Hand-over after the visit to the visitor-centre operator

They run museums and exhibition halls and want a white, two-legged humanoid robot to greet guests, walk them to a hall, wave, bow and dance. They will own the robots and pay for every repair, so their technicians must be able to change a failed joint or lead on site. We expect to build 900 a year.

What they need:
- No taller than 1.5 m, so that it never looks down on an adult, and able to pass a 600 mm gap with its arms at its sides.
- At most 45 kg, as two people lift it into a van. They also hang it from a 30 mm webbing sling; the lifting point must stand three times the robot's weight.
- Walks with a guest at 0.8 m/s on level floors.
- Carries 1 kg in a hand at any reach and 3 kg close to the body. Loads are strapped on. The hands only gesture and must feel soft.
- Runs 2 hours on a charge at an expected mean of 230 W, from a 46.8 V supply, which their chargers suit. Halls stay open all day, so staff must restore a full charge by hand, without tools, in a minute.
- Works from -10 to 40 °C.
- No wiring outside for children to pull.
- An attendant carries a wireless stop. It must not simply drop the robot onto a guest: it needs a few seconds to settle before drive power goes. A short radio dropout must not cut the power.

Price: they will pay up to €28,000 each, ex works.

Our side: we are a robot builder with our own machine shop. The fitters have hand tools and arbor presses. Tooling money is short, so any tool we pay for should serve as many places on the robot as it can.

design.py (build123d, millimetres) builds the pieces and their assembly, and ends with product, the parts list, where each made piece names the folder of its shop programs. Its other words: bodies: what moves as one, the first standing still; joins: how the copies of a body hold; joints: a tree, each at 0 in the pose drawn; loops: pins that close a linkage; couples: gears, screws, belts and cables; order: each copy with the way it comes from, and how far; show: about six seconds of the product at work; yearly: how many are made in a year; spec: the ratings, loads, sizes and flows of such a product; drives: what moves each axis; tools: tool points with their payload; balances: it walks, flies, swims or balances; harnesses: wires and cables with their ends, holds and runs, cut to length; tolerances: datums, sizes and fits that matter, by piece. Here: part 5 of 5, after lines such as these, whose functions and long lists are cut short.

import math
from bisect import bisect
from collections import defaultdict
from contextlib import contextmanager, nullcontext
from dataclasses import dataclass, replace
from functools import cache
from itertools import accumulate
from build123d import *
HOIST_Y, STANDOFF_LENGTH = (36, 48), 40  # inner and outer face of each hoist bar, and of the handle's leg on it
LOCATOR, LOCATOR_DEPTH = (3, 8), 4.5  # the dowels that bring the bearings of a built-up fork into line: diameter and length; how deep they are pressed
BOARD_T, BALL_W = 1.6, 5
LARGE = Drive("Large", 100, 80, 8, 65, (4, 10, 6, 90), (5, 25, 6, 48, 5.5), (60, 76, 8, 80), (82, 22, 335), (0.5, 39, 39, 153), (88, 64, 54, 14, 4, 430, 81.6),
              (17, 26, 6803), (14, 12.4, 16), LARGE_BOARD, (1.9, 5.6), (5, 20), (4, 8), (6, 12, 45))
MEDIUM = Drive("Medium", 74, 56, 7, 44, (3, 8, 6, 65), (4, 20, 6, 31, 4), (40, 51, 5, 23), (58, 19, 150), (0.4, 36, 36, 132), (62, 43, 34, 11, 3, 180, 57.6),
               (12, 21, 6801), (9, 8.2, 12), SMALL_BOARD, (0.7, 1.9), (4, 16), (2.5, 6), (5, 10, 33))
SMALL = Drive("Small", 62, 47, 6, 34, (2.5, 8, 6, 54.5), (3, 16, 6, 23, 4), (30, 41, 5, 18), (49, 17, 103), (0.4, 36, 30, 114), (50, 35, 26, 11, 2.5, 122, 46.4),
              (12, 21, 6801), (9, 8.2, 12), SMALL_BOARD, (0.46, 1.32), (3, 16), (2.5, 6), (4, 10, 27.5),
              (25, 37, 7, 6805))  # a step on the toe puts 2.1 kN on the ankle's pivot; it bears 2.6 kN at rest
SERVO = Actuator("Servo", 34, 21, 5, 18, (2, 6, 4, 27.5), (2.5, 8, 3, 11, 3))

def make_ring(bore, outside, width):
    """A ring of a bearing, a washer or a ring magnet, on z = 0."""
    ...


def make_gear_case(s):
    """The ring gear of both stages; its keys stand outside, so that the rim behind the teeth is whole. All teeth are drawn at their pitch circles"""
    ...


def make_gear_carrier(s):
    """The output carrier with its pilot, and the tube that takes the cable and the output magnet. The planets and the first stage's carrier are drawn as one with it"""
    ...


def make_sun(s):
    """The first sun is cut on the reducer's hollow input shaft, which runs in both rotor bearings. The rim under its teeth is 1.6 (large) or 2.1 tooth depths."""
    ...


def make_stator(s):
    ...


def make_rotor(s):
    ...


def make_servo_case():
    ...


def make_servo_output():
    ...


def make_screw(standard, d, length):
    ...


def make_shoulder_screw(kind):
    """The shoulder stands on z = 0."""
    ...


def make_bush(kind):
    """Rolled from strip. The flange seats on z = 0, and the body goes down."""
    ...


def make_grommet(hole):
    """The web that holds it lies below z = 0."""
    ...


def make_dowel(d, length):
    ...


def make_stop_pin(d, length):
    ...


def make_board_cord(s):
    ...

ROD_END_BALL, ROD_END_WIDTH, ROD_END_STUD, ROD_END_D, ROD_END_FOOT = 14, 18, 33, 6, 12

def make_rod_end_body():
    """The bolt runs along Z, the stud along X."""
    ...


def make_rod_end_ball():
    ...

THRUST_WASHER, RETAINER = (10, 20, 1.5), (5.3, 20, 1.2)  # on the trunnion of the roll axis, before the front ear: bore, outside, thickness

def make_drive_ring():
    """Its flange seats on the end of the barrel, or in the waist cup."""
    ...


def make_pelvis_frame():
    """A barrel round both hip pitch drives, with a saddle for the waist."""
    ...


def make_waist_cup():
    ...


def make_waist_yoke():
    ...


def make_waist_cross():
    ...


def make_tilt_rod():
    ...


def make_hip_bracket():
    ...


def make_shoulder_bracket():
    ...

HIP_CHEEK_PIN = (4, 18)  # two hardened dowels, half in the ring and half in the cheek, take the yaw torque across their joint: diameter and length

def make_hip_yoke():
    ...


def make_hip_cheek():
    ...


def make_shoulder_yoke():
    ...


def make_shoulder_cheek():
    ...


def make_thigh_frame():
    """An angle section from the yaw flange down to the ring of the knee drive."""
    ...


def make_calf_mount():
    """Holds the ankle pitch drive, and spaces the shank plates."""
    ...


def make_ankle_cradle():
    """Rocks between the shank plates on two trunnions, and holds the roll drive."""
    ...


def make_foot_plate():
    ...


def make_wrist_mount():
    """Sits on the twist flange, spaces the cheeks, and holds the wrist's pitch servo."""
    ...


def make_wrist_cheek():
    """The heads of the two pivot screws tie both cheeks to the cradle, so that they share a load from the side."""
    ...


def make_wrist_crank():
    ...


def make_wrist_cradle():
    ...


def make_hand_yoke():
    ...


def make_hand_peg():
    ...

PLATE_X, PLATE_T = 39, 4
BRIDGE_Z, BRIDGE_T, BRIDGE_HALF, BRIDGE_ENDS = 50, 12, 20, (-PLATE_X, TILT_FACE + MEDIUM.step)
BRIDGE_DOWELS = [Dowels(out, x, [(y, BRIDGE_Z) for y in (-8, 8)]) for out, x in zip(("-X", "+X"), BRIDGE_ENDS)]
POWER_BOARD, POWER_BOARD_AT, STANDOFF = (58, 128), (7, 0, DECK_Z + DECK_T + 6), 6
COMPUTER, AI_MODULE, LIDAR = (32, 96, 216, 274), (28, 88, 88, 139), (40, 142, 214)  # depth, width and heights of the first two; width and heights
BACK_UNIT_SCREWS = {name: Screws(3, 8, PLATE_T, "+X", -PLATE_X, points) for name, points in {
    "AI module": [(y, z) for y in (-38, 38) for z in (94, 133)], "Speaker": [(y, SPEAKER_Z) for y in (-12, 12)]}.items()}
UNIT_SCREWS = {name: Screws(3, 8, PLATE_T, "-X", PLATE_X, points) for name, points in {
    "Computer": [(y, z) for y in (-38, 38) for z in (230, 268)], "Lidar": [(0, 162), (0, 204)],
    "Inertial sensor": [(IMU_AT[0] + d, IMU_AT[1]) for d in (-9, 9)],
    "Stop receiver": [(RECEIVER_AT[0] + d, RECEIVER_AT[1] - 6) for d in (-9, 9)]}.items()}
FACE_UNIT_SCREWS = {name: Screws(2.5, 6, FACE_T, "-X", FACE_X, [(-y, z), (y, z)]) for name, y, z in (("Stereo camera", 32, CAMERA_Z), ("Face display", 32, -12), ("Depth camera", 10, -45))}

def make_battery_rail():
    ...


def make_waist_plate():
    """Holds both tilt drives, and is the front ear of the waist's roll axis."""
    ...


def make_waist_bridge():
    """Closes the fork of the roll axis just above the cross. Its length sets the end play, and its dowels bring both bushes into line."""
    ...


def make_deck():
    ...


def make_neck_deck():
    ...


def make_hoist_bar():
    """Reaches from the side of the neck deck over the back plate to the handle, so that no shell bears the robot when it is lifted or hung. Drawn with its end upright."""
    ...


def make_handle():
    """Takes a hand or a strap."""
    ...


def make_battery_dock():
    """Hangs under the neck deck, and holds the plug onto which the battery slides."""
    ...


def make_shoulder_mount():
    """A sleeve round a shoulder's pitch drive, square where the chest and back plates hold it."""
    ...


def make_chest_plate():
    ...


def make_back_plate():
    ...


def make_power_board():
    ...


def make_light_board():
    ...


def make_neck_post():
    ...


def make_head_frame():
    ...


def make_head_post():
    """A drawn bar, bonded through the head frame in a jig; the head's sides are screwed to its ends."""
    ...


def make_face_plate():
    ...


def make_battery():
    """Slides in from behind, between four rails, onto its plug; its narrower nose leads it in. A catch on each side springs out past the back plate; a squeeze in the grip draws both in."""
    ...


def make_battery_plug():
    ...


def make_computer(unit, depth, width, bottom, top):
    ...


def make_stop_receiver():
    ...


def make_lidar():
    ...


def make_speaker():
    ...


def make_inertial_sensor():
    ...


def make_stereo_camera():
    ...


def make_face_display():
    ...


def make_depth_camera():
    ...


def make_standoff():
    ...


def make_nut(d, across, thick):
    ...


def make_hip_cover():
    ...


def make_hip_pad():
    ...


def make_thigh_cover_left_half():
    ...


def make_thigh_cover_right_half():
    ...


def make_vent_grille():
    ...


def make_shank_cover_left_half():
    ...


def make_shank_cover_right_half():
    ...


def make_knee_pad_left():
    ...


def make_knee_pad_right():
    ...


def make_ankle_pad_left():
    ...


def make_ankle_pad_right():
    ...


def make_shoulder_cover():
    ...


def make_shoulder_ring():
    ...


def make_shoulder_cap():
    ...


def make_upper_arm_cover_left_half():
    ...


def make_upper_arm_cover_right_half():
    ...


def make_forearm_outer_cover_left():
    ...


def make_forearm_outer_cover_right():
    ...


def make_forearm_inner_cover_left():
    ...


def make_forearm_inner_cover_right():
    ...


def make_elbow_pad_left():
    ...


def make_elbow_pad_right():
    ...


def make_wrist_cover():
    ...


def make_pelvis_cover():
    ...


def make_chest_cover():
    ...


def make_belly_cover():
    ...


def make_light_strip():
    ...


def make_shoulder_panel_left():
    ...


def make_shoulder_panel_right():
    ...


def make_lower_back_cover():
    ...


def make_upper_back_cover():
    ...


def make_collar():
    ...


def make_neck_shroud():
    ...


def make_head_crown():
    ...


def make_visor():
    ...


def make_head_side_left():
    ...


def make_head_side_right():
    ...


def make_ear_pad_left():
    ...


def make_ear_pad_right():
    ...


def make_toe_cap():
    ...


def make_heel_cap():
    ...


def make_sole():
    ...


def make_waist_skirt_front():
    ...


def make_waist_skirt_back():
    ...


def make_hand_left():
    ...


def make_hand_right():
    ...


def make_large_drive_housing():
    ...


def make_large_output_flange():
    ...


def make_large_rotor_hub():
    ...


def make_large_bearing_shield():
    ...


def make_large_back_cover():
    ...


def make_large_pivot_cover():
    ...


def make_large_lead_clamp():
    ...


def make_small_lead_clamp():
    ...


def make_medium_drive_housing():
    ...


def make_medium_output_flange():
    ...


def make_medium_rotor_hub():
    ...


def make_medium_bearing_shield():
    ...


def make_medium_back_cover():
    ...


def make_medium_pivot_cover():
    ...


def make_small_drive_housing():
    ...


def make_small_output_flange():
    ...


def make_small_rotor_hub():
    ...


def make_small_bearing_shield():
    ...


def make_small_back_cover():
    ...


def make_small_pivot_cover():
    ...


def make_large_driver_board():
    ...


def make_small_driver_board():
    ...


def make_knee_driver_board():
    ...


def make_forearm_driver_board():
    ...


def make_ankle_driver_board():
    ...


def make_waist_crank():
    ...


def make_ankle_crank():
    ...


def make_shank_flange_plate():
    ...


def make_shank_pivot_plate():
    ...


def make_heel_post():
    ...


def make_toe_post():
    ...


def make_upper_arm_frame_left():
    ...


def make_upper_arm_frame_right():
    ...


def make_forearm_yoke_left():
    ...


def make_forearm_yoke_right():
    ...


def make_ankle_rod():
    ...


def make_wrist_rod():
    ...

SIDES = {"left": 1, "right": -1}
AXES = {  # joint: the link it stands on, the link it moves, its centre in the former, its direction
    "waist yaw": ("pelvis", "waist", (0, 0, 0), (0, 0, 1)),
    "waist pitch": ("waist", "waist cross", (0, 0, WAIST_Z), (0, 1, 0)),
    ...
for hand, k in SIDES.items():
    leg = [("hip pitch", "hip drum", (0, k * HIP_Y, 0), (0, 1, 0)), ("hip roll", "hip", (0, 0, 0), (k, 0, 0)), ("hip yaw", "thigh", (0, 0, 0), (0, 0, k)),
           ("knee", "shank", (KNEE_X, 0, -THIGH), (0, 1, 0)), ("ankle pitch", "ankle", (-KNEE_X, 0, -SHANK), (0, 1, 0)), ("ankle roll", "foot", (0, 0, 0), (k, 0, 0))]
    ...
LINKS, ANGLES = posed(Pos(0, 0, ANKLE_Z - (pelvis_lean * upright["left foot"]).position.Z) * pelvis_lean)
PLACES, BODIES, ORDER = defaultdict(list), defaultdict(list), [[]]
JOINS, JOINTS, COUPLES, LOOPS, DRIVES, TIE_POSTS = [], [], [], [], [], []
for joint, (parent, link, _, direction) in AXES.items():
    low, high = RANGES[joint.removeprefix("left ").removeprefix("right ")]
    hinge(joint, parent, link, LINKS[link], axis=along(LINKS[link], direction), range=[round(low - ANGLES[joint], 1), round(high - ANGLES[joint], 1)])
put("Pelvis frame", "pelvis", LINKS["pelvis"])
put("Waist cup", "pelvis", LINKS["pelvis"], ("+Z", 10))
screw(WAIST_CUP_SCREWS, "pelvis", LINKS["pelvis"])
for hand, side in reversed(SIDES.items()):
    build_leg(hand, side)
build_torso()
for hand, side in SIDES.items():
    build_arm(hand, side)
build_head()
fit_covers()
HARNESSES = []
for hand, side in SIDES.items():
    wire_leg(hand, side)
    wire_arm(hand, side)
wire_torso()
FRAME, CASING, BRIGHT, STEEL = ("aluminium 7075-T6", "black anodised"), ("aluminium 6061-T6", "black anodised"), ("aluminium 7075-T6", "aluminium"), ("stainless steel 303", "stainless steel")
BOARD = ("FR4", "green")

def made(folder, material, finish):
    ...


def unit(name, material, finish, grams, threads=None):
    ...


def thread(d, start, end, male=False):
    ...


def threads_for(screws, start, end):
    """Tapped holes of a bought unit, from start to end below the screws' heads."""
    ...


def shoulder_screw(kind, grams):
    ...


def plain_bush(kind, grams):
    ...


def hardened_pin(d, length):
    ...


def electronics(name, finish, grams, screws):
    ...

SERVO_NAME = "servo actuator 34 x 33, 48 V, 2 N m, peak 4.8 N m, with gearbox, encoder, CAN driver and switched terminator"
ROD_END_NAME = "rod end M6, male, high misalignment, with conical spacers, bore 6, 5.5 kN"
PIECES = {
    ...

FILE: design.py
    "Waist plate": made("waist_plate", *FRAME),
    "Waist bridge": made("waist_bridge", *FRAME),
    "Deck": made("deck", *FRAME),
    "Neck deck": made("neck_deck", *FRAME),
    "Hoist bar": made("hoist_bar", *FRAME),
    "Handle": made("handle", *FRAME),
    "Battery dock": made("battery_dock", *FRAME),
    "Battery rail": made("battery_rail", *CASING),
    "Shoulder mount": made("shoulder_mount", *FRAME),
    "Neck post": made("neck_post", *FRAME),
    "Head frame": made("head_frame", *FRAME),
    "Chest plate": made("chest_plate", *FRAME),
    "Back plate": made("back_plate", *FRAME),
    "Face plate": made("face_plate", *FRAME),
    "Ankle rod": made("ankle_rod", *FRAME),
    "Wrist rod": made("wrist_rod", *FRAME),
    "Tilt rod": made("tilt_rod", *STEEL),
    "Head post": made("head_post", *BRIGHT),
    "Hand peg": made("hand_peg", *BRIGHT),
    "Power board": made("power_board", *BOARD),
    "Light board": made("light_board", *BOARD),
    "Servo actuator case": unit(SERVO_NAME, "aluminium", "#202022 paint", 95, threads_for(SERVO.mount_screws(), 2.8, 7.8)),
    "Servo actuator output": unit(SERVO_NAME, "steel", "steel", 15, threads_for(SERVO.output_screws(), 1.5, 9.5)),
    "Pivot shoulder screw": shoulder_screw("Pivot", 5),
    "Waist shoulder screw": shoulder_screw("Waist", 9),
    "Wrist shoulder screw": shoulder_screw("Wrist", 1),
    "Hand shoulder screw": shoulder_screw("Hand", 1.2),
    "Wrist pivot shoulder screw": shoulder_screw("Wrist pivot", 3.4),
    "Pivot bush": plain_bush("Pivot", 1.9),
    "Wrist bush": plain_bush("Wrist", 0.7),
    "Ankle trunnion bush": plain_bush("Ankle trunnion", 2.9),
    "Wrist trunnion bush": plain_bush("Wrist trunnion", 1.6),
    "Waist thrust washer": unit("composite thrust washer {} x {} x {}".format(*THRUST_WASHER), "mild steel strip with sintered bronze and PTFE lining", "tin-plated steel", 2.6),
    "Waist retaining washer": unit("large or penny washer M5, 20 x 1.2, zinc steel", "zinc steel", "blackened steel", 2.8),
    "Rod end body": unit(ROD_END_NAME, "zinc steel", "zinc steel", 13, [thread(ROD_END_D, (12, 0, 0), (ROD_END_STUD, 0, 0), True)]),
    "Rod end ball": unit(ROD_END_NAME, "bearing steel", "chrome", 11),
    "Lock nut": {"bought": "ISO4035 M6"},
    "Insert": {"bought": "INSERT M4x6"},
    "Board spacer": unit("round spacer M3 x 6, bore 3.2, outside 6, aluminium", "aluminium", "aluminium", 0.3),
    "Standoff": unit(f"hexagon standoff M3 x {STANDOFF_LENGTH}, female-female, 5.5 across flats, brass", "brass", "brass", 8.2,
                     [thread(3, (0, 0, 0), (0, 0, 8)), thread(3, (0, 0, STANDOFF_LENGTH), (0, 0, STANDOFF_LENGTH - 8))]),
    "Battery plug": unit("XT60i panel plug with a data contact, keyed, 30 A", "nylon and brass", "yellow plastic", 8),
    "Battery": unit("lithium-ion battery pack 13S3P, 46.8 V, 10.5 Ah, 491 Wh, with protection, thermistor, data line, charging socket and power button", "PC-ABS V0", "#262626 plastic", 2700),
    "Computer": electronics("computer with two eight-core boards, radio, CAN ports, amplifier, lamp output, heat sink and fan, 12 V 30 W", "#101418 plastic", 330, UNIT_SCREWS["Computer"]),
    "AI module": electronics("AI module on its carrier, with heat sink and fan, 18 to 60 V 25 W", "#101418 plastic", 170, BACK_UNIT_SCREWS["AI module"]),
    "Stop receiver": unit("radio stop receiver with a fail-safe relay, 12 V 0.5 W", "PC-ABS", "#101418 plastic", 25, threads_for(UNIT_SCREWS["Stop receiver"], PLATE_T, PLATE_T + 6)),
    "Lidar": electronics("solid-state lidar, 12 V 6 W", "#101418 plastic", 220, UNIT_SCREWS["Lidar"]),
    "Speaker": electronics("speaker 38 mm in its box, 4 ohm 3 W", "#101418 plastic", 45, BACK_UNIT_SCREWS["Speaker"]),
    "Inertial sensor": electronics("inertial sensor, six axes, 5 V", "#101418 plastic", 20, UNIT_SCREWS["Inertial sensor"]),
    "Stereo camera": electronics("stereo camera with microphones, USB, 5 V", "#303236 plastic", 70, FACE_UNIT_SCREWS["Stereo camera"]),
    "Face display": electronics("face display 3 inch, USB, 5 V", "#303236 plastic", 50, FACE_UNIT_SCREWS["Face display"]),
    "Depth camera": electronics("depth camera, USB, 5 V", "#303236 plastic", 25, FACE_UNIT_SCREWS["Depth camera"]),
    "Button screw M3x6": {"bought": "ISO7380 M3x6", "finish": "zinc steel"},
    "Button screw M3x12": {"bought": "ISO7380 M3x12", "finish": "zinc steel"},
    "Button screw M4x12": {"bought": "ISO7380 M4x12", "finish": "zinc steel"},
    "Button screw M6x25": {"bought": "ISO7380 M6x25", "finish": "zinc steel"},
    "Cap screw M2.5x12": {"bought": "ISO4762 M2.5x12", "finish": "blackened steel"},
    "Cap screw M2.5x14": {"bought": "ISO4762 M2.5x14", "finish": "blackened steel"},
    "Cap screw M2.5x6": {"bought": "ISO4762 M2.5x6", "finish": "blackened steel"},
    "Cap screw M2.5x8": {"bought": "ISO4762 M2.5x8", "finish": "blackened steel"},
    "Cap screw M2x6": {"bought": "ISO4762 M2x6", "finish": "blackened steel"},
    "Cap screw M3x12": {"bought": "ISO4762 M3x12", "finish": "blackened steel"},
    "Cap screw M3x14": {"bought": "ISO4762 M3x14", "finish": "blackened steel"},
    "Cap screw M3x16": {"bought": "ISO4762 M3x16", "finish": "blackened steel"},
    "Cap screw M3x20": {"bought": "ISO4762 M3x20", "finish": "blackened steel"},
    "Cap screw M3x8": {"bought": "ISO4762 M3x8", "finish": "blackened steel"},
    "Cap screw M3x10": {"bought": "ISO4762 M3x10", "finish": "blackened steel"},
    "Cap screw M4x10": {"bought": "ISO4762 M4x10", "finish": "blackened steel"},
    "Cap screw M4x12": {"bought": "ISO4762 M4x12", "finish": "blackened steel"},
    "Cap screw M4x20": {"bought": "ISO4762 M4x20", "finish": "blackened steel"},
    "Cap screw M4x35": {"bought": "ISO4762 M4x35", "finish": "blackened steel"},
    "Cap screw M4x40": {"bought": "ISO4762 M4x40", "finish": "blackened steel"},
    "Cap screw M5x16": {"bought": "ISO4762 M5x16", "finish": "blackened steel"},
    "Cap screw M5x25": {"bought": "ISO4762 M5x25", "finish": "blackened steel"},
    "Cap screw M5x30": {"bought": "ISO4762 M5x30", "finish": "blackened steel"},
    "Dowel pin 2.5x6": {"bought": "ISO2338 2.5x6"},
    "Dowel pin 3x8": {"bought": "ISO2338 3x8"},
    "Dowel pin 3x16": {"bought": "ISO2338 3x16"},
    "Dowel pin 4x8": {"bought": "ISO2338 4x8"},
    "Dowel pin 4x16": {"bought": "ISO2338 4x16"},
    "Dowel pin 5x20": {"bought": "ISO2338 5x20"},
    "Large stop pin": hardened_pin(*LARGE.stop[:2]),
    "Medium stop pin": hardened_pin(*MEDIUM.stop[:2]),
    "Small stop pin": hardened_pin(*SMALL.stop[:2]),
    "Hip cheek pin": hardened_pin(*HIP_CHEEK_PIN),
}


def pose(seconds, angles):
    return {"move": {joint: round(angle - ANGLES[joint], 1) for joint, angle in angles.items()}, "seconds": seconds}


def leg(hand, hip, knee):
    return {f"{hand} hip pitch": hip, f"{hand} knee": knee, f"{hand} ankle pitch": -hip - knee}


def arm(hand, pitch, roll, yaw, elbow, twist=0, wrist_pitch=0, wrist_roll=0):
    joints = ("shoulder pitch", "shoulder roll", "shoulder yaw", "elbow", "forearm twist", "wrist pitch", "wrist roll")
    return {f"{hand} {joint}": angle for joint, angle in zip(joints, (pitch, roll, yaw, elbow, twist, wrist_pitch, wrist_roll))}


def splay(hand, degrees):
    return {f"{hand} hip roll": degrees, f"{hand} hip yaw": 1.5 * degrees, f"{hand} ankle roll": ANGLES[f"{hand} ankle roll"] - degrees}


def stance(hand):
    return {f"{hand} {joint}": ANGLES[f"{hand} {joint}"] for joint in ("hip pitch", "hip roll", "hip yaw", "knee", "ankle pitch", "ankle roll")}


SHOW = [
    pose(0.7, leg("left", -48, 80) | splay("left", 7) | arm("left", 20, 19, -10, -35) | arm("right", -28, 16, -10, -65)),
    pose(0.7, stance("left")),
    pose(0.7, leg("right", -55, 78) | splay("right", 7) | arm("right", 22, 22, -5, -35) | arm("left", -30, 19, -10, -65)),
    pose(0.7, stance("right")),
    pose(1.2, {"waist yaw": -35, "waist roll": -7, "neck yaw": -18, "neck pitch": -10} | arm("right", -75, 55, 30, -100, -40, 15, 15) | arm("left", -10, 25, 30, -70, 70, -15, -25)),
    pose(0.5, {"waist roll": 5} | arm("right", -75, 55, 60, -65, -40, -20, 25)),
    pose(0.5, {"waist roll": -5} | arm("right", -75, 55, 25, -105, -40, 20, 0)),
    pose(1.0, {"waist yaw": 0, "waist roll": 0, "waist pitch": 16, "neck yaw": 0, "neck pitch": 15} | arm("right", -20, 20, -35, -85)),
    pose(0.8, {joint: ANGLES[joint] for joint in AXES}),
]


def copies(piece, shape):
    return [shape.moved(place) for place in PLACES[piece]]


if __name__ == "__main__":
    assembly = Compound(children=[
        *copies("Hip cover", make_hip_cover()),  # Hip cover
        *copies("Hip pad", make_hip_pad()),  # Hip pad
        *copies("Thigh cover left half", make_thigh_cover_left_half()),  # Thigh cover left half
        *copies("Thigh cover right half", make_thigh_cover_right_half()),  # Thigh cover right half
        *copies("Vent grille", make_vent_grille()),  # Vent grille
        *copies("Shank cover left half", make_shank_cover_left_half()),  # Shank cover left half
        *copies("Shank cover right half", make_shank_cover_right_half()),  # Shank cover right half
        *copies("Knee pad left", make_knee_pad_left()),  # Knee pad left
        *copies("Knee pad right", make_knee_pad_right()),  # Knee pad right
        *copies("Ankle pad left", make_ankle_pad_left()),  # Ankle pad left
        *copies("Ankle pad right", make_ankle_pad_right()),  # Ankle pad right
        *copies("Shoulder cover", make_shoulder_cover()),  # Shoulder cover
        *copies("Shoulder ring", make_shoulder_ring()),  # Shoulder ring
        *copies("Shoulder cap", make_shoulder_cap()),  # Shoulder cap
        *copies("Upper arm cover left half", make_upper_arm_cover_left_half()),  # Upper arm cover left half
        *copies("Upper arm cover right half", make_upper_arm_cover_right_half()),  # Upper arm cover right half
        *copies("Forearm outer cover left", make_forearm_outer_cover_left()),  # Forearm outer cover left
        *copies("Forearm outer cover right", make_forearm_outer_cover_right()),  # Forearm outer cover right
        *copies("Forearm inner cover left", make_forearm_inner_cover_left()),  # Forearm inner cover left
        *copies("Forearm inner cover right", make_forearm_inner_cover_right()),  # Forearm inner cover right
        *copies("Elbow pad left", make_elbow_pad_left()),  # Elbow pad left
        *copies("Elbow pad right", make_elbow_pad_right()),  # Elbow pad right
        *copies("Wrist cover", make_wrist_cover()),  # Wrist cover
        *copies("Pelvis cover", make_pelvis_cover()),  # Pelvis cover
        *copies("Chest cover", make_chest_cover()),  # Chest cover
        *copies("Belly cover", make_belly_cover()),  # Belly cover
        *copies("Light strip", make_light_strip()),  # Light strip
        *copies("Shoulder panel left", make_shoulder_panel_left()),  # Shoulder panel left
        *copies("Shoulder panel right", make_shoulder_panel_right()),  # Shoulder panel right
        *copies("Lower back cover", make_lower_back_cover()),  # Lower back cover
        *copies("Upper back cover", make_upper_back_cover()),  # Upper back cover
        *copies("Collar", make_collar()),  # Collar
        *copies("Neck shroud", make_neck_shroud()),  # Neck shroud
        *copies("Head crown", make_head_crown()),  # Head crown
        *copies("Visor", make_visor()),  # Visor
        *copies("Head side left", make_head_side_left()),  # Head side left
        *copies("Head side right", make_head_side_right()),  # Head side right
        *copies("Ear pad left", make_ear_pad_left()),  # Ear pad left
        *copies("Ear pad right", make_ear_pad_right()),  # Ear pad right
        *copies("Toe cap", make_toe_cap()),  # Toe cap
        *copies("Heel cap", make_heel_cap()),  # Heel cap
        *copies("Sole", make_sole()),  # Sole
        *copies("Waist skirt front", make_waist_skirt_front()),  # Waist skirt front
        *copies("Waist skirt back", make_waist_skirt_back()),  # Waist skirt back
        *copies("Hand left", make_hand_left()),  # Hand left
        *copies("Hand right", make_hand_right()),  # Hand right
        *copies("Large drive housing", make_large_drive_housing()),  # Large drive housing
        *copies("Large output flange", make_large_output_flange()),  # Large output flange
        *copies("Large rotor hub", make_large_rotor_hub()),  # Large rotor hub
        *copies("Large bearing shield", make_large_bearing_shield()),  # Large bearing shield
        *copies("Large back cover", make_large_back_cover()),  # Large back cover
        *copies("Large pivot cover", make_large_pivot_cover()),  # Large pivot cover
        *copies("Large output bearing outer ring", make_ring(sum(LARGE.rollers[:2]) / 2 + 0.06, *LARGE.rollers[1:3])),  # Large output bearing outer ring
        *copies("Large output bearing inner ring", make_ring(LARGE.rollers[0], sum(LARGE.rollers[:2]) / 2, LARGE.rollers[2])),  # Large output bearing inner ring
        *copies("Large ring gear", make_gear_case(LARGE)),  # Large ring gear
        *copies("Large planet carrier", make_gear_carrier(LARGE)),  # Large planet carrier
        *copies("Large sun gear", make_sun(LARGE)),  # Large sun gear
        *copies("Large motor stator", make_stator(LARGE)),  # Large motor stator
        *copies("Large motor rotor", make_rotor(LARGE)),  # Large motor rotor
        *copies("Medium drive housing", make_medium_drive_housing()),  # Medium drive housing
        *copies("Medium output flange", make_medium_output_flange()),  # Medium output flange
        *copies("Medium rotor hub", make_medium_rotor_hub()),  # Medium rotor hub
        *copies("Medium bearing shield", make_medium_bearing_shield()),  # Medium bearing shield
        *copies("Medium back cover", make_medium_back_cover()),  # Medium back cover
        *copies("Medium pivot cover", make_medium_pivot_cover()),  # Medium pivot cover
        *copies("Medium output bearing outer ring", make_ring(sum(MEDIUM.rollers[:2]) / 2 + 0.06, *MEDIUM.rollers[1:3])),  # Medium output bearing outer ring
        *copies("Medium output bearing inner ring", make_ring(MEDIUM.rollers[0], sum(MEDIUM.rollers[:2]) / 2, MEDIUM.rollers[2])),  # Medium output bearing inner ring
        *copies("Medium ring gear", make_gear_case(MEDIUM)),  # Medium ring gear
        *copies("Medium planet carrier", make_gear_carrier(MEDIUM)),  # Medium planet carrier
        *copies("Medium sun gear", make_sun(MEDIUM)),  # Medium sun gear
        *copies("Medium motor stator", make_stator(MEDIUM)),  # Medium motor stator
        *copies("Medium motor rotor", make_rotor(MEDIUM)),  # Medium motor rotor
        *copies("Small drive housing", make_small_drive_housing()),  # Small drive housing
        *copies("Small output flange", make_small_output_flange()),  # Small output flange
        *copies("Small rotor hub", make_small_rotor_hub()),  # Small rotor hub
        *copies("Small bearing shield", make_small_bearing_shield()),  # Small bearing shield
        *copies("Small back cover", make_small_back_cover()),  # Small back cover

        *copies("Small pivot cover", make_small_pivot_cover()),  # Small pivot cover
        *copies("Small output bearing outer ring", make_ring(sum(SMALL.rollers[:2]) / 2 + 0.06, *SMALL.rollers[1:3])),  # Small output bearing outer ring
        *copies("Small output bearing inner ring", make_ring(SMALL.rollers[0], sum(SMALL.rollers[:2]) / 2, SMALL.rollers[2])),  # Small output bearing inner ring
        *copies("Small ring gear", make_gear_case(SMALL)),  # Small ring gear
        *copies("Small planet carrier", make_gear_carrier(SMALL)),  # Small planet carrier
        *copies("Small sun gear", make_sun(SMALL)),  # Small sun gear
        *copies("Small motor stator", make_stator(SMALL)),  # Small motor stator
        *copies("Small motor rotor", make_rotor(SMALL)),  # Small motor rotor
        *copies("Large driver board", make_large_driver_board()),  # Large driver board
        *copies("Large rotor encoder magnet", make_ring(17.05, 21, 2)),  # Large rotor encoder magnet
        *copies("Large output encoder magnet", make_ring(14.05, 17, 2)),  # Large output encoder magnet
        *copies("Small driver board", make_small_driver_board()),  # Small driver board
        *copies("Small rotor encoder magnet", make_ring(12.05, 16, 2)),  # Small rotor encoder magnet
        *copies("Small output encoder magnet", make_ring(9.05, 12, 2)),  # Small output encoder magnet
        *copies("Knee driver board", make_knee_driver_board()),  # Knee driver board
        *copies("Forearm driver board", make_forearm_driver_board()),  # Forearm driver board
        *copies("Ankle driver board", make_ankle_driver_board()),  # Ankle driver board
        *copies("Large grommet", make_grommet(16)),  # Large grommet
        *copies("Small grommet", make_grommet(12)),  # Small grommet
        *copies("Large lead clamp", make_large_lead_clamp()),  # Large lead clamp
        *copies("Large board cord", make_board_cord(LARGE)),  # Large board cord
        *copies("Small lead clamp", make_small_lead_clamp()),  # Small lead clamp
        *copies("Small board cord", make_board_cord(SMALL)),  # Small board cord
        *copies("Bearing 6801 outer ring", make_ring(14.96, 21, BALL_W)),  # Bearing 6801 outer ring
        *copies("Bearing 6801 inner ring", make_ring(12, 14.9, BALL_W)),  # Bearing 6801 inner ring
        *copies("Bearing 6803 outer ring", make_ring(19.96, 26, BALL_W)),  # Bearing 6803 outer ring
        *copies("Bearing 6803 inner ring", make_ring(17, 19.9, BALL_W)),  # Bearing 6803 inner ring
        *copies("Bearing 6805 outer ring", make_ring(28.86, *SMALL.pivot[1:3])),  # Bearing 6805 outer ring
        *copies("Bearing 6805 inner ring", make_ring(SMALL.pivot[0], 28.8, SMALL.pivot[2])),  # Bearing 6805 inner ring
        *copies("Drive ring", make_drive_ring()),  # Drive ring
        *copies("Waist cup", make_waist_cup()),  # Waist cup
        *copies("Pelvis frame", make_pelvis_frame()),  # Pelvis frame
        *copies("Waist yoke", make_waist_yoke()),  # Waist yoke
        *copies("Waist cross", make_waist_cross()),  # Waist cross
        *copies("Waist crank", make_waist_crank()),  # Waist crank
        *copies("Ankle crank", make_ankle_crank()),  # Ankle crank
        *copies("Hip bracket", make_hip_bracket()),  # Hip bracket
        *copies("Shoulder bracket", make_shoulder_bracket()),  # Shoulder bracket
        *copies("Hip yoke", make_hip_yoke()),  # Hip yoke
        *copies("Hip cheek", make_hip_cheek()),  # Hip cheek
        *copies("Shoulder yoke", make_shoulder_yoke()),  # Shoulder yoke
        *copies("Shoulder cheek", make_shoulder_cheek()),  # Shoulder cheek
        *copies("Thigh frame", make_thigh_frame()),  # Thigh frame
        *copies("Shank flange plate", make_shank_flange_plate()),  # Shank flange plate
        *copies("Shank pivot plate", make_shank_pivot_plate()),  # Shank pivot plate
        *copies("Calf mount", make_calf_mount()),  # Calf mount
        *copies("Ankle cradle", make_ankle_cradle()),  # Ankle cradle
        *copies("Heel post", make_heel_post()),  # Heel post
        *copies("Toe post", make_toe_post()),  # Toe post
        *copies("Foot plate", make_foot_plate()),  # Foot plate
        *copies("Upper arm frame left", make_upper_arm_frame_left()),  # Upper arm frame left
        *copies("Upper arm frame right", make_upper_arm_frame_right()),  # Upper arm frame right
        *copies("Forearm yoke left", make_forearm_yoke_left()),  # Forearm yoke left
        *copies("Forearm yoke right", make_forearm_yoke_right()),  # Forearm yoke right
        *copies("Wrist mount", make_wrist_mount()),  # Wrist mount
        *copies("Wrist cheek", make_wrist_cheek()),  # Wrist cheek
        *copies("Wrist crank", make_wrist_crank()),  # Wrist crank
        *copies("Wrist cradle", make_wrist_cradle()),  # Wrist cradle
        *copies("Hand yoke", make_hand_yoke()),  # Hand yoke
        *copies("Waist plate", make_waist_plate()),  # Waist plate
        *copies("Waist bridge", make_waist_bridge()),  # Waist bridge
        *copies("Deck", make_deck()),  # Deck
        *copies("Neck deck", make_neck_deck()),  # Neck deck
        *copies("Hoist bar", make_hoist_bar()),  # Hoist bar
        *copies("Handle", make_handle()),  # Handle
        *copies("Battery dock", make_battery_dock()),  # Battery dock
        *copies("Battery rail", make_battery_rail()),  # Battery rail
        *copies("Shoulder mount", make_shoulder_mount()),  # Shoulder mount
        *copies("Neck post", make_neck_post()),  # Neck post
        *copies("Head frame", make_head_frame()),  # Head frame
        *copies("Chest plate", make_chest_plate()),  # Chest plate
        *copies("Back plate", make_back_plate()),  # Back plate
        *copies("Face plate", make_face_plate()),  # Face plate
        *copies("Ankle rod", make_ankle_rod()),  # Ankle rod
        *copies("Wrist rod", make_wrist_rod()),  # Wrist rod
        *copies("Tilt rod", make_tilt_rod()),  # Tilt rod
        *copies("Head post", make_head_post()),  # Head post
        *copies("Hand peg", make_hand_peg()),  # Hand peg
        *copies("Power board", make_power_board()),  # Power board
        *copies("Light board", make_light_board()),  # Light board
        *copies("Servo actuator case", make_servo_case()),  # Servo actuator case
        *copies("Servo actuator output", make_servo_output()),  # Servo actuator output
        *copies("Pivot shoulder screw", make_shoulder_screw("Pivot")),  # Pivot shoulder screw
        *copies("Waist shoulder screw", make_shoulder_screw("Waist")),  # Waist shoulder screw
        *copies("Wrist shoulder screw", make_shoulder_screw("Wrist")),  # Wrist shoulder screw
        *copies("Hand shoulder screw", make_shoulder_screw("Hand")),  # Hand shoulder screw
        *copies("Wrist pivot shoulder screw", make_shoulder_screw("Wrist pivot")),  # Wrist pivot shoulder screw
        *copies("Pivot bush", make_bush("Pivot")),  # Pivot bush
        *copies("Wrist bush", make_bush("Wrist")),  # Wrist bush
        *copies("Ankle trunnion bush", make_bush("Ankle trunnion")),  # Ankle trunnion bush
        *copies("Wrist trunnion bush", make_bush("Wrist trunnion")),  # Wrist trunnion bush
        *copies("Waist thrust washer", make_ring(*THRUST_WASHER)),  # Waist thrust washer
        *copies("Waist retaining washer", make_ring(*RETAINER)),  # Waist retaining washer
        *copies("Rod end body", make_rod_end_body()),  # Rod end body
        *copies("Rod end ball", make_rod_end_ball()),  # Rod end ball
        *copies("Lock nut", make_nut(ROD_END_D, 10, 3.2)),  # Lock nut
        *copies("Insert", make_ring(4, 5, -6)),  # Insert
        *copies("Board spacer", make_ring(3.2, 6, STANDOFF)),  # Board spacer
        *copies("Standoff", make_standoff()),  # Standoff
        *copies("Battery plug", make_battery_plug()),  # Battery plug
        *copies("Battery", make_battery()),  # Battery
        *copies("Computer", make_computer("Computer", *COMPUTER)),  # Computer
        *copies("AI module", make_computer("AI module", *AI_MODULE)),  # AI module
        *copies("Stop receiver", make_stop_receiver()),  # Stop receiver
        *copies("Lidar", make_lidar()),  # Lidar
        *copies("Speaker", make_speaker()),  # Speaker
        *copies("Inertial sensor", make_inertial_sensor()),  # Inertial sensor
        *copies("Stereo camera", make_stereo_camera()),  # Stereo camera
        *copies("Face display", make_face_display()),  # Face display
        *copies("Depth camera", make_depth_camera()),  # Depth camera
        *copies("Button screw M3x6", make_screw("ISO7380", 3, 6)),  # Button screw M3x6
        *copies("Button screw M3x12", make_screw("ISO7380", 3, 12)),  # Button screw M3x12
        *copies("Button screw M4x12", make_screw("ISO7380", 4, 12)),  # Button screw M4x12
        *copies("Button screw M6x25", make_screw("ISO7380", 6, 25)),  # Button screw M6x25
        *copies("Cap screw M2.5x12", make_screw("ISO4762", 2.5, 12)),  # Cap screw M2.5x12
        *copies("Cap screw M2.5x14", make_screw("ISO4762", 2.5, 14)),  # Cap screw M2.5x14
        *copies("Cap screw M2.5x6", make_screw("ISO4762", 2.5, 6)),  # Cap screw M2.5x6
        *copies("Cap screw M2.5x8", make_screw("ISO4762", 2.5, 8)),  # Cap screw M2.5x8
        *copies("Cap screw M2x6", make_screw("ISO4762", 2, 6)),  # Cap screw M2x6
        *copies("Cap screw M3x12", make_screw("ISO4762", 3, 12)),  # Cap screw M3x12
        *copies("Cap screw M3x14", make_screw("ISO4762", 3, 14)),  # Cap screw M3x14
        *copies("Cap screw M3x16", make_screw("ISO4762", 3, 16)),  # Cap screw M3x16
        *copies("Cap screw M3x20", make_screw("ISO4762", 3, 20)),  # Cap screw M3x20
        *copies("Cap screw M3x8", make_screw("ISO4762", 3, 8)),  # Cap screw M3x8
        *copies("Cap screw M3x10", make_screw("ISO4762", 3, 10)),  # Cap screw M3x10
        *copies("Cap screw M4x10", make_screw("ISO4762", 4, 10)),  # Cap screw M4x10
        *copies("Cap screw M4x12", make_screw("ISO4762", 4, 12)),  # Cap screw M4x12
        *copies("Cap screw M4x20", make_screw("ISO4762", 4, 20)),  # Cap screw M4x20
        *copies("Cap screw M4x35", make_screw("ISO4762", 4, 35)),  # Cap screw M4x35
        *copies("Cap screw M4x40", make_screw("ISO4762", 4, 40)),  # Cap screw M4x40
        *copies("Cap screw M5x16", make_screw("ISO4762", 5, 16)),  # Cap screw M5x16
        *copies("Cap screw M5x25", make_screw("ISO4762", 5, 25)),  # Cap screw M5x25
        *copies("Cap screw M5x30", make_screw("ISO4762", 5, 30)),  # Cap screw M5x30
        *copies("Dowel pin 2.5x6", make_dowel(2.5, 6)),  # Dowel pin 2.5x6
        *copies("Dowel pin 3x8", make_dowel(3, 8)),  # Dowel pin 3x8
        *copies("Dowel pin 3x16", make_dowel(3, 16)),  # Dowel pin 3x16
        *copies("Dowel pin 4x8", make_dowel(4, 8)),  # Dowel pin 4x8
        *copies("Dowel pin 4x16", make_dowel(4, 16)),  # Dowel pin 4x16
        *copies("Dowel pin 5x20", make_dowel(5, 20)),  # Dowel pin 5x20
        *copies("Large stop pin", make_stop_pin(*LARGE.stop[:2])),  # Large stop pin
        *copies("Medium stop pin", make_stop_pin(*MEDIUM.stop[:2])),  # Medium stop pin
        *copies("Small stop pin", make_stop_pin(*SMALL.stop[:2])),  # Small stop pin
        *copies("Hip cheek pin", make_stop_pin(*HIP_CHEEK_PIN)),  # Hip cheek pin
    ])

# The back plate's dowel holes and bush seat are reamed in one set-up on the mill, so that both dowels enter and the roll axis is in line
BACK_PLATE_MIDDLE = -PLATE_X - PLATE_T / 2
TOLERANCES = {
    "Back plate": {"general": "ISO 2768-mK", "datums": [(-PLATE_X, 0, BRIDGE_Z), (BACK_PLATE_MIDDLE, 0, 0)],
                   "features": [{"at": (BACK_PLATE_MIDDLE, *point), "size": "H7", "position": 0.03} for point in BRIDGE_DOWELS[0].points]},
    "Waist bridge": {"general": "ISO 2768-mK", "datums": [(BRIDGE_ENDS[0], 0, BRIDGE_Z)],
                     "features": [{"at": (BRIDGE_ENDS[0] + LOCATOR_DEPTH / 2, *point), "size": "H7", "position": 0.02} for point in BRIDGE_DOWELS[0].points]},
}

product = {
    "name": "AgiBot X2 Ultra bipedal humanoid robot",
    "yearly": 900,
    "pieces": PIECES,
    "bodies": BODIES,
    "joins": JOINS,
    "joints": JOINTS,
    "loops": LOOPS,
    "couples": COUPLES,
    "drives": DRIVES,
    # The payload is 3 kg close to the body, and 1 kg at any reach
    "tools": [{"on": f"Hand {hand}-1", "at": (LINKS[f"{hand} hand"] * Pos(0, 0, -95)).position, "payload_kg": 3} for hand in SIDES],
    "balances": True,
    "harnesses": HARNESSES,
    "order": ORDER[0],
    "show": SHOW,
    "tolerances": TOLERANCES,
    "spec": {"grams": 39000, "volts": 46.8, "watts": 230, "run_hours": 2, "celsius": [-10, 40]},  # the watts are an estimate of the mean in walking
}
